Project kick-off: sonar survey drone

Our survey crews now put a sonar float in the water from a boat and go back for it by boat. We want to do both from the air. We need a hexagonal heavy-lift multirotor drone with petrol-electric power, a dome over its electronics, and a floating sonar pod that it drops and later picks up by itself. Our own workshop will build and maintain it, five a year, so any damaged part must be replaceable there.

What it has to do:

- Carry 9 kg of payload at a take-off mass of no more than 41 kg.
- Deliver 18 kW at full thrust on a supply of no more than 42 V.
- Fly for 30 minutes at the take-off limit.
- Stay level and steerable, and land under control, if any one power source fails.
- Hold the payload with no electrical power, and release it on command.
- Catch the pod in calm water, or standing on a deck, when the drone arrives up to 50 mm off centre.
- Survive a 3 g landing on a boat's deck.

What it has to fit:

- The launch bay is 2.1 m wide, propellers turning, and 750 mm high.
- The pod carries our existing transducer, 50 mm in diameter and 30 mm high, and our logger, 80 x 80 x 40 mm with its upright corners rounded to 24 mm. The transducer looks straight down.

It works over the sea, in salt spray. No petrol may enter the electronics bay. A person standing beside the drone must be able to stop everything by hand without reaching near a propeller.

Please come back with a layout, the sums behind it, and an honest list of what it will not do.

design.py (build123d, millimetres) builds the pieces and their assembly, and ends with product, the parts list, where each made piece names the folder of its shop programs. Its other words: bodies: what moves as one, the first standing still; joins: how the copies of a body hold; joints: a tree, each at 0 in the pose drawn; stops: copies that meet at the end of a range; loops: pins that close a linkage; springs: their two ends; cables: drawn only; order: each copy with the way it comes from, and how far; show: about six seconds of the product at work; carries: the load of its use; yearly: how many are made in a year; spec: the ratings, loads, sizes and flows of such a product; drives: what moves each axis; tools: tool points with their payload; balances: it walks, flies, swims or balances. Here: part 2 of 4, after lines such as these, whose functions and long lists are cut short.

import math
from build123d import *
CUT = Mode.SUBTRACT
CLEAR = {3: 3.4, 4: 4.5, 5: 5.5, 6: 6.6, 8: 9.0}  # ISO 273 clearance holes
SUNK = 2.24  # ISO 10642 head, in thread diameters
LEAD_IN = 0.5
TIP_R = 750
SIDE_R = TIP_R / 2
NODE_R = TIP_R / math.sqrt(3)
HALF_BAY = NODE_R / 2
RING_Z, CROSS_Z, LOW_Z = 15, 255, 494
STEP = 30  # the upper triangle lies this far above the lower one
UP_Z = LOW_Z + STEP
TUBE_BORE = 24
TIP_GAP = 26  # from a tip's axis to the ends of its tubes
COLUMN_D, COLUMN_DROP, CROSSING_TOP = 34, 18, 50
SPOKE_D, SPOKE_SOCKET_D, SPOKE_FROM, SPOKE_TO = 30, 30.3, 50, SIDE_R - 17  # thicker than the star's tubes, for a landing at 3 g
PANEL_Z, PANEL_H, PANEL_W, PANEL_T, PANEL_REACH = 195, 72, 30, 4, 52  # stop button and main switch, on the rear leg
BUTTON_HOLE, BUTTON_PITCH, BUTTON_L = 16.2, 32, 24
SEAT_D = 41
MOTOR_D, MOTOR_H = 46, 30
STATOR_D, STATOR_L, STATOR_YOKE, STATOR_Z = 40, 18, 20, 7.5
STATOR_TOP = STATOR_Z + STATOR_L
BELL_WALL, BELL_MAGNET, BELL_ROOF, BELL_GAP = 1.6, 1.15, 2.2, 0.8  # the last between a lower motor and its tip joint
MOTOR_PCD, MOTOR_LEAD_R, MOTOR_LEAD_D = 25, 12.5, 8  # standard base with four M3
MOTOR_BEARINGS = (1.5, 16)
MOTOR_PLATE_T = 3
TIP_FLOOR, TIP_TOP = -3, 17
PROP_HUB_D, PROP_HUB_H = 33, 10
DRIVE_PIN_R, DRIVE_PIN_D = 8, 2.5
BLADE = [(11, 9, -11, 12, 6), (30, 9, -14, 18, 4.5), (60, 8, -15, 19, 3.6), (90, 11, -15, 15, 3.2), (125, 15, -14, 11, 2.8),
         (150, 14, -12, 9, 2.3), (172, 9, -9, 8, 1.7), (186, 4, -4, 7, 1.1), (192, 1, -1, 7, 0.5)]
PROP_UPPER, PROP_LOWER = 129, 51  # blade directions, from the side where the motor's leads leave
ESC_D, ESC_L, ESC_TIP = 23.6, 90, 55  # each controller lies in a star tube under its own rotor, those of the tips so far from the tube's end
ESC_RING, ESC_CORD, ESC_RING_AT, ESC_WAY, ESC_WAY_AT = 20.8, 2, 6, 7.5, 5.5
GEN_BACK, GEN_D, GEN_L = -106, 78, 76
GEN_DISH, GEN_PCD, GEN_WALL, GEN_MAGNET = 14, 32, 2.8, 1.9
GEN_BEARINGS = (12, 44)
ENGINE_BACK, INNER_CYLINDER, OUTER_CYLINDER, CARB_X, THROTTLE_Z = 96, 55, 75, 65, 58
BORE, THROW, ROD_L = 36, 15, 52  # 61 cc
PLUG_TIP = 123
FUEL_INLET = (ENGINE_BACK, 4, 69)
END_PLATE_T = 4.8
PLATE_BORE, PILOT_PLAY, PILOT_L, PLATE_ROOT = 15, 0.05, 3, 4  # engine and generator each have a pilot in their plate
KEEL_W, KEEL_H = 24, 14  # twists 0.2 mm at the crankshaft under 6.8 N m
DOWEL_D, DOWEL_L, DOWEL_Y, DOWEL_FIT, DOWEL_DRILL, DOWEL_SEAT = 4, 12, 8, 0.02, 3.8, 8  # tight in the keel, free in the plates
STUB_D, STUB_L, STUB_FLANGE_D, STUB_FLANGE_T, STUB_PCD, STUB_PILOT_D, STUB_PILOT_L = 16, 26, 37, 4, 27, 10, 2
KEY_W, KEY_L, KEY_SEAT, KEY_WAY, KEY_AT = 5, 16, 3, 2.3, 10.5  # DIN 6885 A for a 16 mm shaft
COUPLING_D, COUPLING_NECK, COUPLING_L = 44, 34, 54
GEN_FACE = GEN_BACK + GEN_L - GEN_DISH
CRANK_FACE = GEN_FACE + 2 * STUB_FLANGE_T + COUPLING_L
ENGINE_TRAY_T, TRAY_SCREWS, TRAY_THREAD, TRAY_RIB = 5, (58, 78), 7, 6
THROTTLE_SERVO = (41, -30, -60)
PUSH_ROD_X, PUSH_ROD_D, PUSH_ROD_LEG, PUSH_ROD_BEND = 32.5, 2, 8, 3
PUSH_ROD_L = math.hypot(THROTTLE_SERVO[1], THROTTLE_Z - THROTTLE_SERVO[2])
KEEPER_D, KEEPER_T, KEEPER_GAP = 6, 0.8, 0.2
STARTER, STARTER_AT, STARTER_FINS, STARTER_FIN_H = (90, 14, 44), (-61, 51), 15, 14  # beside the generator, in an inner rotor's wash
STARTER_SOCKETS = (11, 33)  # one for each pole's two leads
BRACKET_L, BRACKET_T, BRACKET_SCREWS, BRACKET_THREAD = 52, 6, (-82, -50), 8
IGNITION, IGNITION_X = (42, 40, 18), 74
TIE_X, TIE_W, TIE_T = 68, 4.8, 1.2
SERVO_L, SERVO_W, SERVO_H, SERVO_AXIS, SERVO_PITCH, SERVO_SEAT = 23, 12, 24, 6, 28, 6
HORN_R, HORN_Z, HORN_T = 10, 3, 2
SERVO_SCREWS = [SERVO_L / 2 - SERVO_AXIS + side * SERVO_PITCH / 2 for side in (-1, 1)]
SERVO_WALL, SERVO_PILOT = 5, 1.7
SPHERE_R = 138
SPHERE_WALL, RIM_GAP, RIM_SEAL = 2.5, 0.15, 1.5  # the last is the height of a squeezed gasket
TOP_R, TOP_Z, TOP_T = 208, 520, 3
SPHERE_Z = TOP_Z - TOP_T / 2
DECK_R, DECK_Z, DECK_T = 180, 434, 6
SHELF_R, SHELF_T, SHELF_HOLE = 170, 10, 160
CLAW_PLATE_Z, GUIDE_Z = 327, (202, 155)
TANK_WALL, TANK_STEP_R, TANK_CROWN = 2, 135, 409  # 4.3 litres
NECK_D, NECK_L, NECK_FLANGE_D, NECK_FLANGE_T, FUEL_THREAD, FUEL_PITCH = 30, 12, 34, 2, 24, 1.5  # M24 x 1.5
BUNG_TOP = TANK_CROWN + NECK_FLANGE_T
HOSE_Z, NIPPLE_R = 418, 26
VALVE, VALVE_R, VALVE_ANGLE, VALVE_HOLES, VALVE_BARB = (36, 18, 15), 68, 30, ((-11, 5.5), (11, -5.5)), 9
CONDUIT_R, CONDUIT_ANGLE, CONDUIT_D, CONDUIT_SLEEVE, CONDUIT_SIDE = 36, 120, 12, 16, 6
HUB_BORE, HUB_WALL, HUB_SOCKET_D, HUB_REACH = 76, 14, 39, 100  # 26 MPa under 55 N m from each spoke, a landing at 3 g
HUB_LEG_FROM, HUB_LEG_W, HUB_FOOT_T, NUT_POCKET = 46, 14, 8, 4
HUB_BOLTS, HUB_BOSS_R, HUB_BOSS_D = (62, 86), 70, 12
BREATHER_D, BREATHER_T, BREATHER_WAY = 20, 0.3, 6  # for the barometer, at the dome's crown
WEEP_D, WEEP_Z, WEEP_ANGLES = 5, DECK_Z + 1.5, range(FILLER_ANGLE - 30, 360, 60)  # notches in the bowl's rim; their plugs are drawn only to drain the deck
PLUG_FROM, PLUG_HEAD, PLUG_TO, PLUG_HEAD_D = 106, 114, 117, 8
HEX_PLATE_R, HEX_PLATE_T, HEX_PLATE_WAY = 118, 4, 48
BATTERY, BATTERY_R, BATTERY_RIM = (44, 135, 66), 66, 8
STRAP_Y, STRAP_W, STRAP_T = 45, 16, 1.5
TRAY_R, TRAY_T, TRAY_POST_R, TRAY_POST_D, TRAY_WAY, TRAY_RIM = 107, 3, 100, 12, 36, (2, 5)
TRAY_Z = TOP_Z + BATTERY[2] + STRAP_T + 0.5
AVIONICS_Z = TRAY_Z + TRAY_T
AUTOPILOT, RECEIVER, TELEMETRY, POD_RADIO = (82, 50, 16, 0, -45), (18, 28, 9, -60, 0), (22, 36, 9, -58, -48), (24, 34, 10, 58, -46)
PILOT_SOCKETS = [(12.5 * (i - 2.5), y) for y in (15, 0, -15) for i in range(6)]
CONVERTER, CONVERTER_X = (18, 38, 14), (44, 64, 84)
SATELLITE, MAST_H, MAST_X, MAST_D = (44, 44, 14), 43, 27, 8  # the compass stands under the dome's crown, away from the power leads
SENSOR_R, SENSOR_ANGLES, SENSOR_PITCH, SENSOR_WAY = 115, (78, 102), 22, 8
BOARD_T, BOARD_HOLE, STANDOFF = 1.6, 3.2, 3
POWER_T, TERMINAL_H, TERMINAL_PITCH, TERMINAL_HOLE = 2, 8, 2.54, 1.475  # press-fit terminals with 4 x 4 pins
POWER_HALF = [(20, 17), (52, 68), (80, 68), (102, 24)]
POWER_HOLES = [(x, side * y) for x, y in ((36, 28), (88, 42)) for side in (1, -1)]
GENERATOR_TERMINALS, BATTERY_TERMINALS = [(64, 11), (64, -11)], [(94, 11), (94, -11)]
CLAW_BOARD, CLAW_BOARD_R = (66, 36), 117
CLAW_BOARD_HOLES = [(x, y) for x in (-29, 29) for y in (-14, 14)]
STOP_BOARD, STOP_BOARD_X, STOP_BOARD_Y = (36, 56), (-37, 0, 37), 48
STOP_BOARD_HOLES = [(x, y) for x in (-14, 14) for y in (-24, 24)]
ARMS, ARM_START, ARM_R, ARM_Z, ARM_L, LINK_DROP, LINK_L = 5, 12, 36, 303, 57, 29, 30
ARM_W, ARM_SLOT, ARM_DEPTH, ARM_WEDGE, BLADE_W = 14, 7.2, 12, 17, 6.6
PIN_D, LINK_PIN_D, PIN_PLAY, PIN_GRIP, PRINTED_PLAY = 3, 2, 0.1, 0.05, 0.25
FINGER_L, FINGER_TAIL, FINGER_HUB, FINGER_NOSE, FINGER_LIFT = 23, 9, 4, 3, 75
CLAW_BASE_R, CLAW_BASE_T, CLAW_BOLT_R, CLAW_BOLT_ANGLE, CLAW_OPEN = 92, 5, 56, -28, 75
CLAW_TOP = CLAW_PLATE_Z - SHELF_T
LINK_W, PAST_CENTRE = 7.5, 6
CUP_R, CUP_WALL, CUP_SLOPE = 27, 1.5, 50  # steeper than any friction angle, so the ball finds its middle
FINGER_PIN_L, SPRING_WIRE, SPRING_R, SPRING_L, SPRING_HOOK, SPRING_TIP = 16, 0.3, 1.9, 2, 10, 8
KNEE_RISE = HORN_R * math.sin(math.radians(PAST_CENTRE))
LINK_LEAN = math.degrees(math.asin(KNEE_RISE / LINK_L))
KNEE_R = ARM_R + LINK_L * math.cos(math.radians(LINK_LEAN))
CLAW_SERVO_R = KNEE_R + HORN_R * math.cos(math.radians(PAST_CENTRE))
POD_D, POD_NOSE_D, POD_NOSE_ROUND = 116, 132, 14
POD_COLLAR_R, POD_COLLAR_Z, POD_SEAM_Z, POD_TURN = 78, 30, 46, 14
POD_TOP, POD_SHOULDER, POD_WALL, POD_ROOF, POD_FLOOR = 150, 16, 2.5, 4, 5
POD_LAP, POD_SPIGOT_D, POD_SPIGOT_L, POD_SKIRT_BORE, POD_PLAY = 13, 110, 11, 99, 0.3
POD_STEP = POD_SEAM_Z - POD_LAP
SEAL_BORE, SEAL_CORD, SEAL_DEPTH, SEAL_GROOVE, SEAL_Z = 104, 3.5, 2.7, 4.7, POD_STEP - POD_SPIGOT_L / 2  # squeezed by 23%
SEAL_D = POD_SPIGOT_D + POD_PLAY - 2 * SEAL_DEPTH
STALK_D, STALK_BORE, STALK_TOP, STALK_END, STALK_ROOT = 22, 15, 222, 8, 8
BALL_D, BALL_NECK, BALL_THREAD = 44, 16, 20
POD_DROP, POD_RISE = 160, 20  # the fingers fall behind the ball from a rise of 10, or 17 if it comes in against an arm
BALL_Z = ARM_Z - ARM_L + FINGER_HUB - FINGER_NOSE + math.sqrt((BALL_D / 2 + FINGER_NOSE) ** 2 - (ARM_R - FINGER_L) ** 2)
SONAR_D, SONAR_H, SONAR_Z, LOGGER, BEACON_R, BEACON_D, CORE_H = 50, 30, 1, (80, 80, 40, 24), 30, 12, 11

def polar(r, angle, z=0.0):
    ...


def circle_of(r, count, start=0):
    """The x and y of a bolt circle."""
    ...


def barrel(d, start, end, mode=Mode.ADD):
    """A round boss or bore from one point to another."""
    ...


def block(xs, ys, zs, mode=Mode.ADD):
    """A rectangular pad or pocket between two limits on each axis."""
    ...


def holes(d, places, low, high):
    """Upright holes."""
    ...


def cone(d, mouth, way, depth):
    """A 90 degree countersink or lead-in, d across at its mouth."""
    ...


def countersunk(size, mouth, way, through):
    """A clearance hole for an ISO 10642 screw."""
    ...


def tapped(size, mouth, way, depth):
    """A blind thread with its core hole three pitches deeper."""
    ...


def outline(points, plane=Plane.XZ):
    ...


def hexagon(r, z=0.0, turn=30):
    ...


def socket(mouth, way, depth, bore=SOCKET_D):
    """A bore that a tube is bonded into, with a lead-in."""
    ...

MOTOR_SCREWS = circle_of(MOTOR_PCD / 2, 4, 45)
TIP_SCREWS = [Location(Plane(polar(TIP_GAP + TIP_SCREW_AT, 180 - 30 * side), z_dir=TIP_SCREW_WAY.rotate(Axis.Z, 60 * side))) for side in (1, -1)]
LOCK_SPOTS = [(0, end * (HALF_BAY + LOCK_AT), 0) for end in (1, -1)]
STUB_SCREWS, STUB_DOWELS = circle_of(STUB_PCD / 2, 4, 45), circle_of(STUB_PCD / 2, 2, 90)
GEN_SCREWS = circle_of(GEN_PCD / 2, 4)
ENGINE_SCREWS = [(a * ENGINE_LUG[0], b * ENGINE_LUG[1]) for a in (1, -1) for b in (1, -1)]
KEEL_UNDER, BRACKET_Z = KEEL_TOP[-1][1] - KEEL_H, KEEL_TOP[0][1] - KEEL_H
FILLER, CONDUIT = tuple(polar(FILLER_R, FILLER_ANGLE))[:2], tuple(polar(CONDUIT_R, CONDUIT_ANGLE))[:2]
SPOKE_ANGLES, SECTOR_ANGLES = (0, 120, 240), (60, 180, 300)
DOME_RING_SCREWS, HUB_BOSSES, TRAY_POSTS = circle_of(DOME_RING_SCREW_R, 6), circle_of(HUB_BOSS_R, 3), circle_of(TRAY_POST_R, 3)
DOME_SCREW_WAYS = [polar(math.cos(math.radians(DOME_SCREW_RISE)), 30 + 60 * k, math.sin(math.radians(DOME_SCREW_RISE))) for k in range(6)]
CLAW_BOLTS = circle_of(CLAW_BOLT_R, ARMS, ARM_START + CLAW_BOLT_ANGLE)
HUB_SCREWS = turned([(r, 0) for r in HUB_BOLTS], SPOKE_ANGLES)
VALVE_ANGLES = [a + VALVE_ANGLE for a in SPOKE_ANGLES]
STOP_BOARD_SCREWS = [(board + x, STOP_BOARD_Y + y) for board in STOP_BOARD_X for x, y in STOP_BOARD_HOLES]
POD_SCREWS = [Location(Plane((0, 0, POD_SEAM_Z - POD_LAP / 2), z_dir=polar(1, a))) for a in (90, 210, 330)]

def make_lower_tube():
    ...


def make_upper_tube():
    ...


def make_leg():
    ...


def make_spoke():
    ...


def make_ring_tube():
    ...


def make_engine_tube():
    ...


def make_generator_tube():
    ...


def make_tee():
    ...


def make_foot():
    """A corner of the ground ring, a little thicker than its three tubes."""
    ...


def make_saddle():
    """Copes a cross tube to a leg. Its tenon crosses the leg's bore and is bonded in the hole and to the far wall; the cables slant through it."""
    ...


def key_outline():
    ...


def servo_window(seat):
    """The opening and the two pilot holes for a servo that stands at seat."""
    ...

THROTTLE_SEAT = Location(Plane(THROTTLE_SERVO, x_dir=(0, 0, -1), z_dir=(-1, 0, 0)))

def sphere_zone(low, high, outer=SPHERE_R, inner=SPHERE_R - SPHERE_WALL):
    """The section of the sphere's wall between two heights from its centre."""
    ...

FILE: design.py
NECK_PROFILE = [(NECK_D / 2 - LEAD_IN, -NECK_L), (NECK_D / 2, LEAD_IN - NECK_L), (NECK_D / 2, -NECK_FLANGE_T), (NECK_FLANGE_D / 2, -NECK_FLANGE_T), (NECK_FLANGE_D / 2, 0)]


def make_tank_neck():
    """A threaded port, bonded into the tank; its flange is the face that the plug seals on."""
    with BuildPart() as neck:
        revolve(outline([(FUEL_THREAD / 2, -NECK_L), *NECK_PROFILE, (FUEL_THREAD / 2, 0)]), Axis.Z)
    return neck.part


def make_hub():
    """Takes the three spokes, stands on the deck on three legs and carries the electronics plate."""
    axis, top = LOW_Z - DECK_Z, TOP_Z - HEX_PLATE_T - DECK_Z
    with BuildPart() as hub:
        barrel(HUB_BORE + 2 * HUB_WALL, (0, 0, axis - HUB_SOCKET_D / 2 - 1), (0, 0, axis + HUB_SOCKET_D / 2 + 1))
        with PolarLocations(0, 3):
            barrel(HUB_SOCKET_D, (HUB_BORE / 2 - 4, 0, axis), (HUB_REACH, 0, axis))
            block((HUB_LEG_FROM, HUB_REACH), (-HUB_LEG_W / 2, HUB_LEG_W / 2), (0, axis))
            barrel(HUB_BOSS_D, (HUB_BOSS_R, 0, axis), (HUB_BOSS_R, 0, top))
        with PolarLocations(0, 3):
            block((HUB_BOLTS[0] - 8, HUB_BOLTS[1] + 7), (-HUB_LEG_W, HUB_LEG_W), (HUB_FOOT_T + NUT_POCKET, axis - HUB_SOCKET_D / 2 - 8), CUT)
            socket((HUB_REACH, 0, axis), (-1, 0, 0), HUB_REACH - SPOKE_FROM, SPOKE_SOCKET_D)
            barrel(TUBE_BORE, (0, 0, axis), (HUB_REACH, 0, axis), CUT)
        holes(HUB_BORE, [(0, 0)], 0, top)
        holes(CLEAR[5], HUB_SCREWS, 0, HUB_FOOT_T)
        with BuildSketch(Plane.XY.offset(HUB_FOOT_T)):
            with Locations(*HUB_SCREWS):
                RegularPolygon(4.15, 6, major_radius=False)  # M5 nuts
        extrude(amount=NUT_POCKET, mode=CUT)
        holes(5, HUB_BOSSES, top - 6.3, top)  # M4 inserts, just above the spokes' sockets
    return hub.part


def make_electronics_plate():
    """The hexagonal plate with three battery pockets and the posts of the avionics tray."""
    top = HEX_PLATE_T + TRAY_Z - TOP_Z
    with BuildPart() as plate:
        extrude(hexagon(HEX_PLATE_R), HEX_PLATE_T)
        with BuildSketch(Plane.XY.offset(HEX_PLATE_T)):
            with PolarLocations(BATTERY_R, 3, SECTOR_ANGLES[0]):
                Rectangle(BATTERY[0] + 4.6, BATTERY[1] + 4.6)
                Rectangle(BATTERY[0] + 0.6, BATTERY[1] + 0.6, mode=CUT)
            RegularPolygon(HEX_PLATE_R, 6, rotation=30, mode=Mode.INTERSECT)
        extrude(amount=BATTERY_RIM)
        with BuildSketch():
            with PolarLocations(BATTERY_R, 3, SECTOR_ANGLES[0]):
                with GridLocations(BATTERY[0] + 2 * STRAP_T, 2 * STRAP_Y, 2, 2):
                    Rectangle(2 * STRAP_T, STRAP_W + 1)  # strap slots
        extrude(amount=HEX_PLATE_T + BATTERY_RIM, mode=CUT)
        for x, y in TRAY_POSTS:
            barrel(TRAY_POST_D, (x, y, 0), (x, y, top))
        holes(5, TRAY_POSTS, top - 8, top)  # M4 inserts
        holes(HEX_PLATE_WAY, [(0, 0)], 0, HEX_PLATE_T)
        for x, y in HUB_BOSSES:
            countersunk(4, (x, y, HEX_PLATE_T), (0, 0, -1), HEX_PLATE_T)
    return plate.part


def make_avionics_tray():
    with BuildPart() as tray:
        barrel(2 * TRAY_R, (0, 0, 0), (0, 0, TRAY_T + TRAY_RIM[1]))
        holes(2 * (TRAY_R - TRAY_RIM[0]), [(0, 0)], TRAY_T, TRAY_T + TRAY_RIM[1])
        with PolarLocations(0, 3):
            block((TRAY_WAY / 2 + 6, TRAY_POST_R - TRAY_POST_D), (-1, 1), (-8, 0))  # ribs between the batteries
        for x in (MAST_X, -MAST_X):
            barrel(MAST_D, (x, 0, 0), (x, 0, MAST_H + TRAY_T))
        with BuildSketch(Plane.XY.offset(MAST_H)):
            SlotCenterToCenter(2 * MAST_X, MAST_D + 2)
            Circle(TRAY_WAY / 2)
        extrude(amount=TRAY_T)
        for x, y in STOP_BOARD_SCREWS:
            barrel(8, (x, y, 0), (x, y, TRAY_T + 4))
        holes(4, STOP_BOARD_SCREWS, 0, TRAY_T + 4)  # M3 inserts
        holes(CLEAR[4], TRAY_POSTS, 0, TRAY_T)
        holes(TRAY_WAY, [(0, 0)], 0, TRAY_T)
    return tray.part


POWER_OUTLINE = [*((x, -y) for x, y in POWER_HALF), *POWER_HALF[::-1]]


def make_power_board():
    """Bus, capacitors, surge clamp and six fused rotor outputs of one power system."""
    with BuildPart() as board:
        extrude(outline(POWER_OUTLINE, Plane.XY), POWER_T)
        holes(BOARD_HOLE, POWER_HOLES, 0, POWER_T)
        with BuildSketch():
            with Locations(*GENERATOR_TERMINALS, *BATTERY_TERMINALS):
                with GridLocations(TERMINAL_PITCH, TERMINAL_PITCH, 4, 4):
                    Circle(TERMINAL_HOLE / 2)
        extrude(amount=POWER_T, mode=CUT)
    return board.part


def plain_board(size, places):
    with BuildPart() as board:
        with BuildSketch():
            Rectangle(*size)
        extrude(amount=BOARD_T)
        holes(BOARD_HOLE, places, 0, BOARD_T)
    return board.part


def make_stop_board():
    """Fuses one system's 6 V rail, and cuts its ignition and fuel on the remote command."""
    return plain_board(STOP_BOARD, STOP_BOARD_HOLES)


def make_claw_board():
    """A microcontroller and five servo outputs."""
    return plain_board(CLAW_BOARD, CLAW_BOARD_HOLES)


# Claw

ARM_PLACES = [Rot(0, 0, ARM_START + 360 * k / ARMS) for k in range(ARMS)]
CLAW_SEAT = Location(Plane((CLAW_SERVO_R, HORN_Z + HORN_T / 2, ARM_Z - LINK_DROP), x_dir=(0, 0, 1), z_dir=(0, -1, 0)))


def pivot(d, x, z, width=ARM_W):
    barrel(d, (x, -width / 2, z), (x, width / 2, z), CUT)


def make_claw_base():
    """Five pivot lugs, servo walls and link stops under a disc, and the cup that stops and centres the rising ball."""
    under, wall = CLAW_TOP - CLAW_BASE_T, CLAW_SEAT.position.Y + SERVO_SEAT
    slope = math.radians(CUP_SLOPE)
    apex = BALL_Z + POD_RISE + BALL_D / 2 / math.cos(slope)
    rim = apex - CUP_R * math.tan(slope)
    with BuildPart() as base:
        barrel(2 * CLAW_BASE_R, (0, 0, under), (0, 0, CLAW_TOP))
        revolve(outline([(CUP_R, rim), (CUP_R + CUP_WALL, rim), (CUP_R + CUP_WALL, under), ((apex - under) / math.tan(slope), under)]), Axis.Z)
        for place in ARM_PLACES:
            with Locations(place):
                block((ARM_R - 5, ARM_R + 5), (-BLADE_W / 2, BLADE_W / 2), (ARM_Z, under))
                barrel(10, (ARM_R, -BLADE_W / 2, ARM_Z), (ARM_R, BLADE_W / 2, ARM_Z))
                pivot(PIN_D + PRINTED_PLAY, ARM_R, ARM_Z)
                block((CLAW_SERVO_R - 12, CLAW_SERVO_R + 12), (wall, wall + SERVO_WALL), (ARM_Z - LINK_DROP + SERVO_SCREWS[0] - 4, under))
                block((KNEE_R - 4, KNEE_R + 2), (-BLADE_W / 2, wall + SERVO_WALL), (ARM_Z - LINK_DROP + KNEE_RISE + LINK_W / 2, under))
                for x in (CLAW_SERVO_R - 12, CLAW_SERVO_R + 9):
                    add(Solid.extrude(Face(Wire.make_polygon([(x, wall, under), (x, wall + 18, under), (x, wall, ARM_Z - LINK_DROP - 12)])), (3, 0, 0)))
            servo_window(place * CLAW_SEAT)
        holes(CLEAR[4], CLAW_BOLTS, under, CLAW_TOP)
        holes(CONDUIT_D, [CONDUIT], under, CLAW_TOP)
    return base.part


ARM_PINS = (0, -LINK_DROP, -ARM_L)


def make_claw_arm():
    """Two cheeks and a wedge between them, whose faces are the finger's two stops."""
    lift = math.radians(FINGER_LIFT)
    wedge = [((FINGER_HUB - z * math.cos(lift)) / math.sin(lift), z - ARM_L) for z in (ARM_WEDGE, FINGER_HUB)]
    wedge += [(FINGER_TAIL + 1, FINGER_HUB - ARM_L), (FINGER_TAIL + 1, 10 - ARM_L), (ARM_DEPTH / 2, ARM_WEDGE - ARM_L)]
    with BuildPart() as arm:
        with BuildSketch(Plane.XZ):
            with Locations((0, -ARM_L / 2)):
                SlotCenterToCenter(ARM_L, ARM_DEPTH, rotation=90)
        extrude(amount=ARM_W / 2, both=True)
        block((-ARM_DEPTH, ARM_DEPTH), (-ARM_SLOT / 2, ARM_SLOT / 2), (ARM_DEPTH, -ARM_L - ARM_DEPTH), CUT)
        extrude(outline(wedge), ARM_W / 2, both=True)
        for z in ARM_PINS:
            pivot(PIN_D - PIN_GRIP, 0, z)
        barrel(1, (SPRING_R, -ARM_W / 2, SPRING_HOOK - ARM_L), (SPRING_R, -ARM_SLOT / 2, SPRING_HOOK - ARM_L), CUT)  # the finger spring's hook
    return arm.part


def make_claw_finger():
    """A pawl: the rising ball lifts it, and its tail bears on the arm under load."""
    with BuildPart() as finger:
        with BuildSketch(Plane.XZ):
            Circle(FINGER_HUB)
            with Locations((-FINGER_L, FINGER_HUB - FINGER_NOSE)):
                Circle(FINGER_NOSE)
            Polygon((-FINGER_L, FINGER_HUB - 2 * FINGER_NOSE), (0, -FINGER_HUB), (FINGER_TAIL, 0), (FINGER_TAIL, FINGER_HUB), (-FINGER_L, FINGER_HUB), align=None)
        extrude(amount=BLADE_W / 2, both=True)
        pivot(PIN_D + PIN_PLAY, 0, 0)
    return finger.part


def make_claw_link():
    """From the arm to the servo horn, which it straddles."""
    with BuildPart() as link:
        with BuildSketch(Plane.XZ):
            with Locations((LINK_L / 2, 0)):
                SlotCenterToCenter(LINK_L, LINK_W)
        extrude(amount=BLADE_W / 2, both=True)
        block((LINK_L - 6, LINK_L + 6), (-HORN_T / 2 - 0.2, HORN_T / 2 + 0.2), (-6, 6), CUT)
        pivot(PIN_D + PIN_PLAY, 0, 0)
        pivot(LINK_PIN_D - PIN_GRIP, LINK_L, 0)
    return link.part

# Sonar pod

def make_pod_shell():
    """A hollow float, sealed with epoxy, with a stalk for the ball and a spigot for the nose's O-ring."""
    with BuildPart() as shell:
        barrel(POD_D, (0, 0, POD_STEP), (0, 0, POD_TOP))
        fillet(shell.edges().sort_by(Axis.Z)[-1], POD_SHOULDER)
        barrel(STALK_D, (0, 0, POD_TOP), (0, 0, STALK_TOP))
        fillet(shell.edges().filter_by(lambda edge: abs(edge.center().Z - POD_TOP) < 0.01).sort_by(SortBy.LENGTH)[0], STALK_ROOT)
        barrel(POD_SPIGOT_D, (0, 0, POD_STEP - POD_SPIGOT_L), (0, 0, POD_STEP))
        chamfer(shell.edges().sort_by(Axis.Z)[0], LEAD_IN)
        with BuildSketch(Plane.XY.offset(SEAL_Z)):
            Circle(POD_D / 2)
            Circle(SEAL_D / 2, mode=CUT)
        extrude(amount=SEAL_GROOVE / 2, both=True, mode=CUT)
        add(pod_room(), mode=CUT)
        holes(POD_SKIRT_BORE, [(0, 0)], 0, POD_SEAM_Z)
        holes(STALK_BORE, [(0, 0)], POD_SEAM_Z, STALK_TOP - STALK_END)
        holes(CLEAR[8], [(0, 0)], POD_TOP, STALK_TOP)
        holes(BEACON_D + 0.2, [(BEACON_R, 0)], POD_TOP - POD_ROOF, POD_TOP)
        with Locations(*POD_SCREWS):
            holes(5, [(0, 0)], POD_D / 2 - 7, POD_D)  # M4 inserts
    return shell.part


def pod_room():
    with BuildPart() as room:
        barrel(POD_D - 2 * POD_WALL, (0, 0, POD_SEAM_Z), (0, 0, POD_TOP - POD_ROOF))
        fillet(room.edges().sort_by(Axis.Z)[-1], POD_SHOULDER - POD_WALL)
    return room.part


def make_pod_nose():
    """It comes off by three screws, to charge and switch the logger."""
    with BuildPart() as nose:
        barrel(POD_NOSE_D, (0, 0, 0), (0, 0, POD_COLLAR_Z))
        fillet(nose.edges().sort_by(Axis.Z)[0], POD_NOSE_ROUND)
        extrude(hexagon(POD_COLLAR_R, POD_COLLAR_Z, 0), POD_SEAM_Z - POD_COLLAR_Z)
        for d, low, mouth in ((POD_SPIGOT_D + POD_PLAY, POD_FLOOR, POD_STEP), (POD_D + POD_PLAY, POD_STEP, POD_SEAM_Z)):
            holes(d, [(0, 0)], low, POD_SEAM_Z)
            cone(d + 2, (0, 0, mouth), (0, 0, -1), 1.2)
        holes(SONAR_D + POD_PLAY, [(0, 0)], 0, POD_FLOOR)
        with Locations(*POD_SCREWS):
            holes(CLEAR[4], [(0, 0)], 0, POD_COLLAR_R)
    return nose.part


def make_capture_ball():
    with BuildPart() as ball:
        Sphere(BALL_D / 2)
        barrel(BALL_NECK, (0, 0, 0), (0, 0, STALK_TOP - BALL_Z))
        tapped(8, (0, 0, STALK_TOP - BALL_Z), (0, 0, 1), BALL_THREAD)
    return ball.part


# Bought units, to their catalogue sizes

def stator_core(d, yoke, low, high):
    """Twelve hammer-headed teeth on a yoke."""
    with BuildSketch(Plane.XY.offset(low)) as core:
        Circle(yoke / 2)
        with PolarLocations(0, 12):
            Polygon((yoke * 0.4, -d * 0.035), (d * 0.46, -d * 0.035), (d * 0.46, -d * 0.1), (d * 0.488, -d * 0.1),
                    (d * 0.488, d * 0.1), (d * 0.46, d * 0.1), (d * 0.46, d * 0.035), (yoke * 0.4, d * 0.035), align=None)
    with BuildPart() as stack:
        extrude(core.sketch, high - low)
    return stack.part


def winding(d, yoke, low, high, head):
    """Twelve coils on the teeth, joined by their links at the base."""
    inner, outer = yoke / 2 + 0.1, d * 0.455
    with BuildPart() as coils:
        with BuildSketch(Plane.XY.offset(low - head)):
            with PolarLocations(0, 12):
                Polygon((inner, -inner * 0.23), (outer, -outer * 0.23), (outer, outer * 0.23), (inner, inner * 0.23), align=None)
        extrude(amount=high - low + 2 * head)
        with PolarLocations(0, 12):
            block((inner - 1, outer + 1), (-d * 0.036, d * 0.036), (low, high), CUT)
        with BuildSketch(Plane.XY.offset(low - head)):
            Circle(inner + 2)
            Circle(inner + 1, mode=CUT)
        extrude(amount=head / 2)
    return coils.part


def magnets(bore, thickness, low, high):
    """Fourteen magnets inside a bell."""
    with PolarLocations(0, 14):
        block((bore / 2 - thickness, bore / 2 + 0.1), (-bore * 0.08, bore * 0.08), (low, high))


def make_bearing(bore, outside, width):
    """A shielded ball bearing inside a bought unit."""
    a, b, lip = bore / 2 + 0.02, outside / 2, (outside - bore) / 8
    with BuildPart() as bearing:
        revolve(outline([(a, 0), (a + lip, 0), (a + lip, 0.3), (b - lip, 0.3), (b - lip, 0), (b, 0), (b, width), (b - lip, width),
                         (b - lip, width - 0.3), (a + lip, width - 0.3), (a + lip, width), (a, width)]), Axis.Z)
    return bearing.part


def make_motor_stator():
    rim = MOTOR_D / 2 - 1.5
    with BuildPart() as stator:
        revolve(outline([(0, 0), (SEAT_D / 2, 0), (MOTOR_D / 2, 1.5), (MOTOR_D / 2, 5), (rim, 5), (rim, 2), (7.5, 2), (7.5, STATOR_TOP), (0, STATOR_TOP)]), Axis.Z)
        for x, y in MOTOR_SCREWS:
            barrel(6, (x, y, 0), (x, y, 5))
        add(stator_core(STATOR_D, STATOR_YOKE, STATOR_Z, STATOR_TOP))
        holes(11, [(0, 0)], 0, MOTOR_BEARINGS[0] + 5)
        holes(9.5, [(0, 0)], 0, MOTOR_H)
        holes(11, [(0, 0)], MOTOR_BEARINGS[1], MOTOR_H)
        holes(3, MOTOR_SCREWS, 0, 5)
        holes(MOTOR_LEAD_D, circle_of(MOTOR_LEAD_R, 4), 0, 2)  # between the screws: one for the leads, three for air
        with PolarLocations(0, 4):
            block((18, MOTOR_D), (-8, 8), (2, 4), CUT)  # cooling slots
    return stator.part


def make_motor_winding():
    return winding(STATOR_D, STATOR_YOKE, STATOR_Z, STATOR_TOP, 1.8)


def make_motor_bell():
    bore, roof, shoulder = MOTOR_D - 2 * BELL_WALL, MOTOR_H - BELL_ROOF, MOTOR_BEARINGS[1] + 5.1
    with BuildPart() as bell:
        revolve(outline([(0, 0.4), (4, 0.4), (4, 1.4), (2.5, 1.4), (2.5, shoulder), (3.2, shoulder), (3.2, MOTOR_H - 8), (4.8, MOTOR_H - 8), (4.8, roof), (bore / 2, roof), (bore / 2, 5.6),
                         (MOTOR_D / 2, 5.6), (MOTOR_D / 2, MOTOR_H - 1.5), (MOTOR_D / 2 - 1.5, MOTOR_H), (0, MOTOR_H)]), Axis.Z)
        magnets(bore, BELL_MAGNET, STATOR_Z, STATOR_TOP)
        holes(5, circle_of(13.5, 6, 30), roof, MOTOR_H)
        holes(6, [(0, 0)], MOTOR_H - 7, MOTOR_H)
        for x, y in circle_of(DRIVE_PIN_R, 2):
            barrel(DRIVE_PIN_D, (x, y, MOTOR_H), (x, y, MOTOR_H + 4))
    return bell.part


def blade_section(r, lead, trail, angle, thickness):
    """A cambered aerofoil across the blade."""
    chord, slope, middle = lead - trail, math.tan(math.radians(angle)), (lead + trail) / 2
    stations = [(1, -0.1), (0.7, 0.42), (0.35, 0.68), (0.1, 0.5), (0, 0), (0.1, -0.3), (0.35, -0.32), (0.7, -0.26), (1, -0.24)]
    points = [Vector(r, lead - s * chord, PROP_HUB_H / 2 + (lead - s * chord - middle) * slope + t * thickness) for s, t in stations]
    return Wire([Edge.make_spline(points, parameters=list(range(len(points)))), Edge.make_line(points[-1], points[0])])


def make_propeller_ccw():
    with BuildPart() as propeller:
        barrel(PROP_HUB_D, (0, 0, 0), (0, 0, PROP_HUB_H))
        with PolarLocations(0, 2):
            add(Solid.make_loft([blade_section(*row) for row in BLADE]))
        holes(6.1, [(0, 0)], 0, PROP_HUB_H)
        holes(DRIVE_PIN_D + 0.1, circle_of(DRIVE_PIN_R, 2), 0, PROP_HUB_H)
    return propeller.part


def make_propeller_cw():
    with BuildPart() as propeller:
        add(mirror(make_propeller_ccw(), Plane.XZ, mode=Mode.PRIVATE))
    return propeller.part


def make_rotor_controller():
    """Potted in a round aluminium case. Through thermal paste it heats the whole girth of its tube, which the wash cools: 2 K/W."""
    with BuildPart() as controller:
        barrel(ESC_D, (0, 0, 0), (0, 0, ESC_L))
        chamfer(controller.edges().filter_by(GeomType.CIRCLE), 1)
        with BuildSketch(Plane.XZ):
            with Locations((ESC_RING / 2, ESC_RING_AT), (ESC_RING / 2, ESC_L - ESC_RING_AT)):
                Rectangle(ESC_CORD, 1.35 * ESC_CORD, align=(Align.MIN, Align.CENTER))
        revolve(axis=Axis.Z, mode=CUT)
        holes(ESC_WAY, [(0, -ESC_WAY_AT)], 0, ESC_L)  # a tip's feed passes through the inner rotor's controller
        for end in (0, ESC_L - 6):
            holes(3.5, [(x, ESC_WAY_AT) for x in (-4.5, 0, 4.5)], end, end + 6)  # the motor's leads plug into either end
        block((-6, 6), (-1, 3), (ESC_L - 3, ESC_L), CUT)  # the feed's socket
    return controller.part


STARTER_SCREWS = [(x - STARTER_AT[0], 0) for x in BRACKET_SCREWS]


def make_starter_controller():
    """Its transistors crank the engine, then rectify; upright fins shed their 80 W at full load, at 0.7 K/W."""
    length, width, height = STARTER
    with BuildPart() as starter:
        add(make_case(*STARTER, 1))
        with GridLocations((length - 4) / (STARTER_FINS - 1), 1, STARTER_FINS, 1):
            block((-0.75, 0.75), (width / 2, width / 2 + STARTER_FIN_H), (0, height))
        holes(4, STARTER_SCREWS, 0, BRACKET_THREAD)
        for z in STARTER_SOCKETS:
            block((-length / 2, 3 - length / 2), (-5, 5), (z - 10, z + 10), CUT)
    return starter.part


def make_generator_stator():
    with BuildPart() as stator:
        revolve(outline([(0, 0), (GEN_D / 2 - 1, 0), (GEN_D / 2, 1), (GEN_D / 2, 7.5), (16, 7.5), (16, 52), (0, 52)]), Axis.Z)
        add(stator_core(68, 38, 14, 50))
        barrel(PLATE_BORE - PILOT_PLAY, (0, 0, -PILOT_L), (0, 0, 0))
        holes(26, [(0, 0)], GEN_BEARINGS[0] - 3, GEN_BEARINGS[0] + 8)
        holes(22, [(0, 0)], GEN_BEARINGS[0], 52)
        holes(26, [(0, 0)], GEN_BEARINGS[1], 52)
        holes(4, GEN_SCREWS, 0, 7)
        with PolarLocations(0, 4):
            block((27.5, GEN_D), (-13, 13), (0, 7.5), CUT)  # cooling windows
    return stator.part


def make_generator_winding():
    return winding(68, 38, 14, 50, 5)


def make_generator_bell():
    floor, bore = GEN_L - GEN_DISH, GEN_D - 2 * GEN_WALL
    with BuildPart() as bell:
        revolve(outline([(0, 10), (7, 10), (7, 11.9), (5, 11.9), (5, 52.1), (7, 52.1), (7, 55.6), (26, 55.6), (26, GEN_L - 4), (bore / 2, GEN_L - 4), (bore / 2, 8.2), (GEN_D / 2, 8.2),
                         (GEN_D / 2, GEN_L - 2), (GEN_D / 2 - 2, GEN_L), (24, GEN_L), (24, floor), (0, floor)]), Axis.Z)
        magnets(bore, GEN_MAGNET, 14, 50)
        holes(STUB_PILOT_D, [(0, 0)], floor - 3, floor)
        holes(4, STUB_SCREWS, 55.6, floor)
        holes(DOWEL_D + DOWEL_FIT, STUB_DOWELS, floor - 5, floor)
        with BuildSketch(Plane.XY.offset(GEN_L - 6)):
            with PolarLocations(34, 4, 45):
                SlotOverall(24, 14, rotation=90)
        extrude(amount=6, mode=CUT)  # cooling windows
    return bell.part


CYLINDER_PLACES = [Pos(INNER_CYLINDER, 0, 0), Pos(OUTER_CYLINDER, 0, 0) * Rot(0, 0, 180)]
CRANK_BEARINGS = (CRANK_FACE + 8.5, CRANK_FACE + 17.5, OUTER_CYLINDER + 10)  # 6001: two before the throws and one behind them
CRANK_END = CRANK_BEARINGS[-1] + 8


def make_crankcase():
    with BuildPart() as case:
        revolve(outline([(CRANK_FACE + 7, 0), (CRANK_FACE + 7, 17), (36, 17), (42, 31), (86, 31), (88, 29), (88, 17), (ENGINE_BACK - 0.5, 17), (ENGINE_BACK - 0.5, 0)], Plane.XY), Axis.X)
        block((CARB_X - 20, CARB_X + 20), (-19, 19), (15, 42))  # reed block
        barrel(PLATE_BORE - PILOT_PLAY, (86, 0, 0), (ENGINE_BACK + PILOT_L, 0, 0))
        with Locations(*CYLINDER_PLACES):
            block((-20, 20), (16, 36), (-25, 25))
        for y, z in ENGINE_SCREWS:
            barrel(12, (72, y, z), (ENGINE_BACK, y, z))
            barrel(5, (ENGINE_BACK - 10, y, z), (ENGINE_BACK, y, z), CUT)
        for y, z in circle_of(30, 4, 45):
            barrel(7, (43, y, z), (72, y, z))  # ribs over the case bolts
        barrel(53, (44, 0, 0), (85, 0, 0), CUT)
        barrel(28, (CRANK_BEARINGS[0], 0, 0), (CRANK_END, 0, 0), CUT)
        barrel(18, (CRANK_END, 0, 0), (CRANK_END + 0.5, 0, 0), CUT)  # clears the rear bearing's inner ring
        barrel(12.4, (CRANK_FACE, 0, 0), (44, 0, 0), CUT)
        with Locations(*CYLINDER_PLACES):
            block((-5, 5), (0, 24), (-21, 21), CUT)
            barrel(BORE + 0.4, (0, 23, 0), (0, 36, 0), CUT)
        holes(16, [(CARB_X, 0)], 0, 42)
    return case.part


def make_cylinder():
    with BuildPart() as cylinder:
        block((-20, 20), (36, 39), (-25, 25))
        barrel(43, (0, 38, 0), (0, 92, 0))
        for k in range(10):
            with BuildSketch(Plane.XZ.offset(-41 - 5 * k)):
                RectangleRounded(60, 54, 8)
            extrude(amount=-2)
        for z in (-21, -14, -7, 0, 7, 14, 21):  # head fins
            with BuildSketch(Plane.XY.offset(z)):
                with Locations((0, 87)):
                    RectangleRounded(58 - abs(z) * 0.5, 38 - abs(z) * 0.4, 14)
                    Rectangle(60, 40, align=(Align.CENTER, Align.MAX), mode=CUT)
            extrude(amount=1.25, both=True)
        barrel(17, (0, 90, 0), (0, 103, 0))
        with BuildSketch(Plane.XY.offset(10)):  # exhaust flange
            with Locations((0, 56)):
                Ellipse(20, 10)
        extrude(amount=19)
        with BuildSketch(Plane.XY):
            with Locations((0, 56)):
                SlotOverall(18, 11)
        extrude(amount=29, mode=CUT)
        holes(4, [(-14.5, 56), (14.5, 56)], 20, 29)
        holes(6, [(-14, 94), (14, 94)], 12, 29)
        barrel(BORE, (0, 36, 0), (0, 85, 0), CUT)
        barrel(10, (0, 85, 0), (0, 103, 0), CUT)
        barrel(19, (0, 103, 0), (0, 110, 0), CUT)
    return cylinder.part


def make_spark_plug():
    with BuildPart() as plug:
        barrel(10, (0, 88, 0), (0, 103, 0))  # M10 x 1
        with BuildSketch(Plane.XZ.offset(-103)):
            RegularPolygon(6.5, 6, major_radius=False)
        extrude(amount=-5)
        barrel(7.5, (0, 108, 0), (0, PLUG_TIP - 7, 0))
        barrel(4, (0, 108, 0), (0, PLUG_TIP, 0))
    return plug.part


def make_crankshaft():
    with BuildPart() as crank:
        barrel(STUB_FLANGE_D, (CRANK_FACE, 0, 0), (CRANK_FACE + 6.5, 0, 0))
        barrel(12, (CRANK_FACE, 0, 0), (46, 0, 0))
        barrel(12, (OUTER_CYLINDER + 5, 0, 0), (CRANK_END, 0, 0))
        for start, end in ((44.5, INNER_CYLINDER - 4.2), (INNER_CYLINDER + 4.2, OUTER_CYLINDER - 4.2), (OUTER_CYLINDER + 4.2, 84)):
            barrel(44, (start, 0, 0), (end, 0, 0))
        with Locations(*CYLINDER_PLACES):
            barrel(12, (-5, THROW, 0), (5, THROW, 0))
        barrel(STUB_PILOT_D, (CRANK_FACE, 0, 0), (CRANK_FACE + 3, 0, 0), CUT)
        for y, z in STUB_SCREWS:
            barrel(4, (CRANK_FACE, y, z), (CRANK_FACE + 6.5, y, z), CUT)
        for y, z in STUB_DOWELS:
            barrel(DOWEL_D + DOWEL_FIT, (CRANK_FACE, y, z), (CRANK_FACE + 5, y, z), CUT)
    return crank.part


def make_connecting_rod():
    with BuildPart() as rod:
        with BuildSketch(Plane.YZ):
            Polygon((THROW, -5), (THROW + ROD_L, -3.5), (THROW + ROD_L, 3.5), (THROW, 5), align=None)
            for y, outside, eye in ((THROW, 19, 12.1), (THROW + ROD_L, 14, 9.1)):
                with Locations((y, 0)):
                    Circle(outside / 2)
                    Circle(eye / 2, mode=CUT)
        extrude(amount=4, both=True)
    return rod.part


def make_piston():
    pin = THROW + ROD_L
    with BuildPart() as piston:
        barrel(BORE - 0.1, (0, pin - 13, 0), (0, pin + 15, 0))
        block((-4.2, 4.2), (pin - 13, pin + 10), (-14, 14), CUT)
        barrel(9, (-5, pin, 0), (5, pin, 0))
    return piston.part


def make_carburettor():
    with BuildPart() as carburettor:
        block((CARB_X - 16, CARB_X + 16), (-15, 15), (42, 78))
        fillet(carburettor.edges().filter_by(Axis.Z), 3)
        block((CARB_X - 14, CARB_X + 14), (-19, 19), (46, 73))  # diaphragm and pump covers
        block((CARB_X + 16, CARB_X + 19), (-13, 13), (44, 74))
        barrel(9, (CARB_X, -19, 60), (CARB_X, -23, 60))
        barrel(3.5, (CARB_X + 19, *FUEL_INLET[1:]), FUEL_INLET)  # fuel nipple, away from the exhausts
        barrel(4.5, (FUEL_INLET[0] - 3, *FUEL_INLET[1:]), (FUEL_INLET[0] - 1, *FUEL_INLET[1:]))
        for x in (-8, 0):
            barrel(4, (CARB_X + x, 19, 68), (CARB_X + x, 27, 68))  # mixture needles
        block((CARB_X - 19, CARB_X - 16), (8, 26), (68, 76))  # choke lever
        holes(16, [(CARB_X, 0)], 42, 78)
        holes(4.5, [(CARB_X - 12, 0), (CARB_X + 12, 0)], 68, 78)
        barrel(5.1, (CARB_X - 20, 0, THROTTLE_Z), (CARB_X + 15, 0, THROTTLE_Z), CUT)
    return carburettor.part


def lever(z):
    """A servo horn or throttle lever along x, with the hole for a 2 mm pin."""
    with BuildSketch(Plane.XY.offset(z)) as arm:
        Circle(4)
        Polygon((0, -3.5), (HORN_R, -2.5), (HORN_R, 2.5), (0, 3.5), align=None)
        with Locations((HORN_R, 0)):
            Circle(2.5)
            Circle((LINK_PIN_D + PIN_PLAY) / 2, mode=CUT)
    return arm.sketch


LEVER_X = PUSH_ROD_X - PUSH_ROD_BEND - HORN_T


def make_throttle():
    """Shaft, butterfly and lever, along z from the lever."""
    with BuildPart() as throttle:
        extrude(lever(0), HORN_T)
        barrel(5, (0, 0, 0), (0, 0, CARB_X + 14.8 - LEVER_X))
        barrel(15.4, polar(-0.5, 45, CARB_X - LEVER_X), polar(0.5, 45, CARB_X - LEVER_X))
    return throttle.part


def make_servo_case():
    with BuildPart() as case:
        block((-SERVO_AXIS, SERVO_L - SERVO_AXIS), (-SERVO_W / 2, SERVO_W / 2), (-SERVO_H, 0))
        block((SERVO_SCREWS[0] - 2.2, SERVO_SCREWS[1] + 2.2), (-SERVO_W / 2, SERVO_W / 2), (-SERVO_SEAT, 2 - SERVO_SEAT))
        holes(2.4, [(x, 0) for x in SERVO_SCREWS], -SERVO_SEAT, 0)
        holes(5.1, [(0, 0)], -6, 0)
    return case.part


def make_servo_horn():
    with BuildPart() as horn:
        extrude(lever(HORN_Z), HORN_T)
        barrel(5, (0, 0, -5.9), (0, 0, HORN_Z))
    return horn.part


def make_key():
    with BuildPart() as key:
        extrude(key_outline(), KEY_W)
    return key.part


def make_sleeve(outside, bore, length):
    """A bush, spacer, washer or heat-set insert, from z = 0 along its length."""
    with BuildPart() as sleeve:
        with BuildSketch():
            Circle(outside / 2)
            Circle(bore / 2, mode=CUT)
        extrude(amount=length)
    return sleeve.part


def make_o_ring(bore, cord):
    with BuildPart() as ring:
        Torus((bore + cord) / 2, cord / 2)
    return ring.part


def make_weep_plug():
    """Closes a notch in the bowl's rim; x is outward and z = 0 is the deck, on which its flat lies."""
    axis = WEEP_Z - DECK_Z
    with BuildPart() as plug:
        barrel(WEEP_D, (PLUG_FROM, 0, axis), (PLUG_HEAD, 0, axis))
        barrel(PLUG_HEAD_D, (PLUG_HEAD, 0, axis), (PLUG_TO, 0, axis))
        block((PLUG_FROM - 1, PLUG_TO + 1), (-PLUG_HEAD_D, PLUG_HEAD_D), (-PLUG_HEAD_D, 0), CUT)
    return plug.part


def make_breather():
    """A membrane stuck on the dome's crown: it passes air to the barometer and keeps splashes out."""
    with BuildPart() as breather:
        revolve(sphere_zone(SPHERE_R - 5, SPHERE_R + 1, SPHERE_R + BREATHER_T, SPHERE_R), Axis.Z)
        barrel(BREATHER_D, (0, 0, 0), (0, 0, 2 * SPHERE_R), Mode.INTERSECT)
    return breather.part


# The finger spring's ends: the hook in the arm's cheek, and the tip under the finger's tail
SPRING_COIL = -ARM_W / 2 - SPRING_WIRE
SPRING_ENDS = (Vector(SPRING_R, -ARM_SLOT / 2 - 0.5, SPRING_HOOK), Vector(SPRING_TIP, BLADE_W / 2, FINGER_HUB * (SPRING_TIP / FINGER_TAIL - 1)))


def make_finger_spring():
    """Five coils on the finger's pin, wound up 45 degrees as fitted: 1 N mm on its stop, 2.7 when lifted."""
    hook, tip = SPRING_ENDS
    near, far = SPRING_COIL - SPRING_WIRE / 2, SPRING_COIL - SPRING_L + SPRING_WIRE / 2
    with BuildPart() as spring:
        barrel(2 * SPRING_R + SPRING_WIRE, (0, SPRING_COIL, 0), (0, SPRING_COIL - SPRING_L, 0))
        for root, end in ((Vector(SPRING_R - 0.05, near - 0.05, 0), hook), (Vector(0.3 * SPRING_R, far + 0.05, 0.92 * SPRING_R), tip)):
            with BuildLine():
                FilletPolyline(root, (end.X, root.Y, end.Z), end, radius=2 * SPRING_WIRE)
            with BuildSketch(Plane(end, z_dir=(0, 1, 0))):
                Circle(SPRING_WIRE / 2)
            sweep()
        barrel(2 * SPRING_R - SPRING_WIRE, (0, SPRING_COIL, 0), (0, SPRING_COIL - SPRING_L, 0), CUT)
    return spring.part


def make_finger_pin():
    """ISO 8746; its head keeps the spring on."""
    with BuildPart() as pin:
        revolve(outline([(0, -FINGER_PIN_L), (PIN_D / 2 - 0.3, -FINGER_PIN_L), (PIN_D / 2, 0.3 - FINGER_PIN_L), (PIN_D / 2, 0), (2.6, 0), (2.1, 1.1), (1.1, 1.7), (0, 1.8)]), Axis.Z)
    return pin.part


def make_case(length, width, height, corner=2):
    """A battery, pad or boxed module standing on z = 0."""
    with BuildPart() as case:
        with BuildSketch():
            RectangleRounded(length, width, corner)
        extrude(amount=height)
    return case.part


def make_band(corners, thickness, width):
    """A strap or cable tie, drawn tight round the corners, which lie in x and z."""
    with BuildPart() as band:
        with BuildSketch(Plane.XZ):
            inside = Polygon(*corners, align=None)
            offset(amount=thickness)
            add(inside, mode=CUT)
        extrude(amount=width / 2, both=True)
    return band.part


def make_battery_strap():
    return make_band([(side * BATTERY[0] / 2, z) for side, z in ((-1, -HEX_PLATE_T), (1, -HEX_PLATE_T), (1, BATTERY[2]), (-1, BATTERY[2]))], STRAP_T, STRAP_W)


def make_ignition_tie():
    """Round keel, engine tray and ignition box."""
    half = [(IGNITION[1] / 2, KEEL_UNDER - ENGINE_TRAY_T - IGNITION[2]), (IGNITION[1] / 2, KEEL_UNDER), (KEEL_W / 2, KEEL_UNDER + KEEL_H)]
    return make_band([*half, *((-y, z) for y, z in half[::-1])], TIE_T, TIE_W)


def make_autopilot():
    length, width, height = AUTOPILOT[:3]
    with BuildPart() as autopilot:
        add(make_case(length, width, height, 6))
        with Locations(*PILOT_SOCKETS):
            block((-5, 5), (-2.2, 2.2), (height - 1, height), CUT)  # sockets
    return autopilot.part


def make_sensor(lenses):
    """A camera or rangefinder that hangs from two M3 threads."""
    with BuildPart() as sensor:
        block((-16, 16), (-17, 17), (-18, 0))
        fillet(sensor.edges().filter_by(Axis.Z), 4)
        for x, d in lenses:
            barrel(d, (x, 0, -18), (x, 0, -30))
            holes(d - 3, [(x, 0)], -30, -28)
        holes(3, [(0, side * SENSOR_PITCH / 2) for side in (1, -1)], -8, 0)
    return sensor.part


def make_stop_button():
    """A latching mushroom button for a 16 mm panel hole."""
    with BuildPart() as button:
        revolve(outline([(0, -BUTTON_L), (7.5, -BUTTON_L), (7.5, -12), (8, -12), (8, 0), (10, 0), (10, 3), (5, 3), (5, 8), (12, 8), (12, 12), (8, 15), (0, 16)]), Axis.Z)
    return button.part


def make_main_switch():
    """A latching push button for a 16 mm panel hole."""
    with BuildPart() as switch:
        revolve(outline([(0, -BUTTON_L), (7.5, -BUTTON_L), (7.5, -12), (8, -12), (8, 0), (9.5, 0), (9.5, 1), (8, 2), (6, 2), (6, 4), (0, 4)]), Axis.Z)
    return switch.part


def make_nut(size, flats, height, collar=0.0):
    with BuildPart() as nut:
        extrude(hexagon(flats / math.sqrt(3), 0, 0), height)
        if collar:
            barrel(flats - 0.5, (0, 0, height), (0, 0, height + collar))
        holes(size, [(0, 0)], 0, height + collar)
    return nut.part


def make_filler_cap():
    """It vents the tank at its highest point, outside the stack."""
    with BuildPart() as cap:
        barrel(FUEL_THREAD, (0, 0, -8), (0, 0, 0))
        barrel(NECK_FLANGE_D - 3, (0, 0, 0), (0, 0, 9))
        holes(4, circle_of(NECK_FLANGE_D / 2 - 0.5, 12), 2, 9)
        barrel(7, (0, 0, 9), (0, 0, 14))
        holes(1.5, [(0, 0)], -8, 14)
    return cap.part


def nipple(start, end):
    """A beaded nipple for 3 mm hose."""
    way = (Vector(end) - Vector(start)).normalized()
    barrel(3.5, start, end)
    barrel(4.5, Vector(end) - way * 3, Vector(end) - way)
    barrel(2.2, start, end, CUT)


def make_fuel_pickup():
    """A bung with a dip tube, a felt filter and three hose nipples round its head."""
    floor, level = CLAW_PLATE_Z + TANK_WALL + 2 - BUNG_TOP, HOSE_Z - BUNG_TOP
    with BuildPart() as pickup:
        extrude(hexagon(NECK_FLANGE_D / 2, 0, 0), level + 4)
        barrel(FUEL_THREAD, (0, 0, -9), (0, 0, 0))
        barrel(8, (0, 0, floor), (0, 0, 0))
        barrel(13, (0, 0, floor), (0, 0, floor + 20))
        for angle in VALVE_ANGLES:
            nipple(polar(2, angle, level), polar(NIPPLE_R, angle, level))
        holes(5, [(0, 0)], floor, level + 2)
    return pickup.part


def make_fuel_valve():
    """A potted solenoid valve; it is open only while its engine's ignition is on."""
    length, level = VALVE[0], HOSE_Z - TANK_CROWN
    with BuildPart() as valve:
        add(make_case(*VALVE))
        for side in (1, -1):
            nipple((side * length / 2, 0, level), (side * (length / 2 + VALVE_BARB), 0, level))
        holes(CLEAR[3], VALVE_HOLES, 0, VALVE[2])
    return valve.part


def make_puck(d, height):
    """A round transducer, beacon or dowel, from z = 0 along its length."""
    with BuildPart() as puck:
        barrel(d, (0, 0, 0), (0, 0, height))
        chamfer(puck.edges().filter_by(GeomType.CIRCLE), min(d / 10, 1))
    return puck.part


def make_pod_core():
    """A shallow pour of epoxy and steel shot round the sonar: it seals the nose and keeps the pod upright."""
    with BuildPart() as core:
        barrel(POD_SPIGOT_D + POD_PLAY, (0, 0, POD_FLOOR), (0, 0, POD_FLOOR + CORE_H))
        holes(SONAR_D, [(0, 0)], 0, POD_SEAM_Z)
    return core.part


def make_screw(kind, d, length):
    """An ISO 4762 cap, ISO 7380 button, ISO 10642 countersunk or pan-head tapping screw."""
    r = d / 2
    cap = {3: 5.5, 4: 7, 5: 8.5, 6: 10, 8: 13}.get(d, d) / 2
    button = {3: 5.7, 4: 7.6, 5: 9.5, 6: 10.5}.get(d, d) / 2
    head = {"cap": [(r, 0), (cap, 0), (cap, d * 0.9), (cap - d * 0.1, d)],
            "button": [(r, 0), (button, 0), (button, d * 0.1), (button * 0.8, d * 0.36), (d * 0.42, d * 0.55)],
            "countersunk": [(r, r - SUNK * r), (SUNK * r, 0)], "tapping": [(r, 0), (2.1, 0), (2.1, 1), (1.4, 1.8)]}[kind]
    top = head[-1][1]
    with BuildPart() as screw:
        revolve(outline([(0, -length), (r * 0.78, -length), (r, d * 0.12 - length), *head, (0, top)]), Axis.Z)
        extrude(hexagon(d * (0.46 if kind == "cap" else 0.3 if kind == "tapping" else 0.36), top), -d * 0.4, mode=CUT)
    return screw.part


def make_rod(d, length):
    """Threaded rod, from z = 0 down."""
    with BuildPart() as rod:
        barrel(d, (0, 0, 0), (0, 0, -length))
        chamfer(rod.edges().sort_by(Axis.Z)[0], d * 0.12)
    return rod.part


# Where everything stands

FLIP = Rot(180, 0, 0)
AHEAD, ASTERN = Location(Plane.YZ), Location(Plane((0, 0, 0), x_dir=(0, -1, 0), z_dir=(-1, 0, 0)))
SPOKES = [Rot(0, 0, a) for a in SPOKE_ANGLES]
SECTORS = [Rot(0, 0, a) for a in SECTOR_ANGLES]
LOWER = [spoke * Pos(SIDE_R, 0, LOW_Z) for spoke in SPOKES]
UPPER = [sector * Pos(SIDE_R, 0, UP_Z) for sector in SECTORS]
TIPS = [Rot(0, 0, 60 * k) * Pos(TIP_R, 0, LOW_Z if k % 2 else UP_Z) for k in range(6)]
NODES = [Rot(0, 0, 30 + 60 * k) * Pos(NODE_R, 0, 0) for k in range(6)]
INNER = [side * Pos(0, end * HALF_BAY, 0) * Rot(0, 0, -90 * end) for side in UPPER for end in (-1, 1)]
MOTOR_PLATES = [tip * Pos(0, 0, TIP_TOP) for tip in TIPS] + [node * Pos(0, 0, CROSSING_TOP - STEP) for node in INNER]
# Rotors 1 to 6 are the upper tip ring, 7 to 12 the inner ring, 13 to 18 the lower tip ring
MOTORS = [plate * Pos(0, 0, MOTOR_PLATE_T) for plate in MOTOR_PLATES] + [tip * Pos(0, 0, TIP_FLOOR) * FLIP for tip in TIPS]
BELLS = [motor * Rot(0, 0, PROP_UPPER if k < 12 else -PROP_LOWER) for k, motor in enumerate(MOTORS)]
PROPELLERS = [bell * Pos(0, 0, MOTOR_H) if k < 12 else bell * Pos(0, 0, MOTOR_H + PROP_HUB_H) * FLIP for k, bell in enumerate(BELLS)]
CCW = [*range(6), 6, 8, 10]  # the inner rotors alternate, so that their torques cancel
CW = [k for k in range(18) if k not in CCW]
CONTROLLERS = [*(tip * Rot(0, 0, 150) * Pos(TIP_GAP + ESC_TIP, 0, 0) for tip in TIPS), *(node * Pos(-TIP_GAP - ESC_TIP - ESC_L, 0, 0) for node in INNER),
               *(tip * Rot(0, 0, 210) * Pos(TIP_GAP + ESC_TIP, 0, 0) for tip in TIPS)]
TIP_FIXINGS = [tip * screw for tip in TIPS for screw in TIP_SCREWS]

LOCKS = [*(side * Pos(*middle) * ASTERN for side in LOWER + UPPER for middle in LOCK_SPOTS), *(side * FLIP for side in LOWER)]
PANEL = NODES[1] * Pos(0, 0, PANEL_Z)
BUTTONS = [PANEL * Pos(PANEL_REACH, 0, side * BUTTON_PITCH / 2) * AHEAD for side in (1, -1)]

SETS = [spoke * Pos(SIDE_R, 0, CROSS_Z) * Rot(0, 0, 90) for spoke in SPOKES]
GENERATORS = [s * Pos(GEN_BACK, 0, 0) * AHEAD for s in SETS]
END_PLATES = [s * end for s in SETS for end in (Pos(ENGINE_BACK, 0, 0) * AHEAD, Pos(GEN_BACK, 0, 0) * ASTERN)]
FERRULES = [plate * Pos(0, 0, END_PLATE_T) for plate in END_PLATES]
LEGS = [s * Rot(0, 0, turn) * Pos(-HALF_BAY, 0, 0) for s in SETS for turn in (180, 0)]
STUBS = [s * end for s in SETS for end in (Pos(CRANK_FACE, 0, 0) * ASTERN, Pos(GEN_FACE, 0, 0) * AHEAD)]
COUPLING_HUBS = [stub * Pos(0, 0, STUB_FLANGE_T + COUPLING_L / 2) for stub in STUBS]
CYLINDERS = [s * place for s in SETS for place in CYLINDER_PLACES]
PUSH_ROD_LEAN = math.degrees(math.atan2(THROTTLE_SERVO[1], THROTTLE_Z - THROTTLE_SERVO[2]))
PUSH_RODS = [s * Pos(PUSH_ROD_X, THROTTLE_SERVO[1] - HORN_R, THROTTLE_SERVO[2]) * Rot(PUSH_ROD_LEAN, 0, 0) for s in SETS]
KEEPERS = [Pos(LEVER_X - KEEPER_GAP - PUSH_ROD_X, 0, PUSH_ROD_L) * ASTERN, Pos(THROTTLE_SERVO[0] - HORN_Z + KEEPER_GAP - PUSH_ROD_X, 0, 0) * AHEAD]
STARTERS = [s * Pos(*STARTER_AT, BRACKET_Z) for s in SETS]
THROTTLES = [s * Pos(LEVER_X, 0, THROTTLE_Z) * AHEAD * Rot(0, 0, 180) for s in SETS]
# Servos 1 to 3 work the throttles, 4 to 8 the claw
SERVOS = [s * THROTTLE_SEAT for s in SETS] + [arm * CLAW_SEAT for arm in ARM_PLACES]
HORNS = [servo * Rot(0, 0, 90 if k < 3 else 90 - PAST_CENTRE) for k, servo in enumerate(SERVOS)]
ARM_PIVOTS = [arm * Pos(ARM_R, 0, ARM_Z) for arm in ARM_PLACES]
LINKS = [arm * Pos(0, 0, -LINK_DROP) * Rot(0, -LINK_LEAN, 0) for arm in ARM_PIVOTS]
FINGERS = [arm * Pos(0, 0, -ARM_L) for arm in ARM_PIVOTS]
ACROSS = Rot(-90, 0, 0)

DECK_UNDER = DECK_Z - DECK_T
WEEPS = [Rot(0, 0, a) * Pos(0, 0, DECK_Z) for a in WEEP_ANGLES]
POWER_BOARDS = [sector * Pos(0, 0, DECK_Z + STANDOFF) for sector in SECTORS]
STOP_BOARDS = [Pos(x, STOP_BOARD_Y, AVIONICS_Z + 4) for x in STOP_BOARD_X]
CONVERTERS = [(*CONVERTER, x, 0) for x in CONVERTER_X]
MAST_TOP = TRAY_Z + MAST_H + TRAY_T
VALVES = [Rot(0, 0, a) * Pos(VALVE_R, 0, TANK_CROWN) for a in VALVE_ANGLES]
SHELVES = (CLAW_PLATE_Z, *GUIDE_Z)
CLAW_BOARD_AT = Pos(0, CLAW_BOARD_R, CLAW_TOP - STANDOFF) * FLIP
SENSORS = [Rot(0, 0, a) * Pos(SENSOR_R, 0, GUIDE_Z[0] - SHELF_T) for a in SENSOR_ANGLES]
DOME_SCREWS = [Location(Plane(Vector(0, 0, SPHERE_Z) + way * (SPHERE_R + RIM_GAP), z_dir=way)) for way in DOME_SCREW_WAYS]
POD = Rot(0, 0, POD_TURN)
POD_FIXINGS = [POD * screw for screw in POD_SCREWS]


def at(places, z=0.0):
    return [Pos(x, y, z) for x, y in places]


def on_tray(unit):
    return Pos(*unit[3:], AVIONICS_Z)


if __name__ == "__main__":
    lower_tube, upper_tube, spoke, leg, ring_tube = make_lower_tube(), make_upper_tube(), make_spoke(), make_leg(), make_ring_tube()
    engine_tube, generator_tube, saddle, foot, tee = make_engine_tube(), make_generator_tube(), make_saddle(), make_foot(), make_tee()
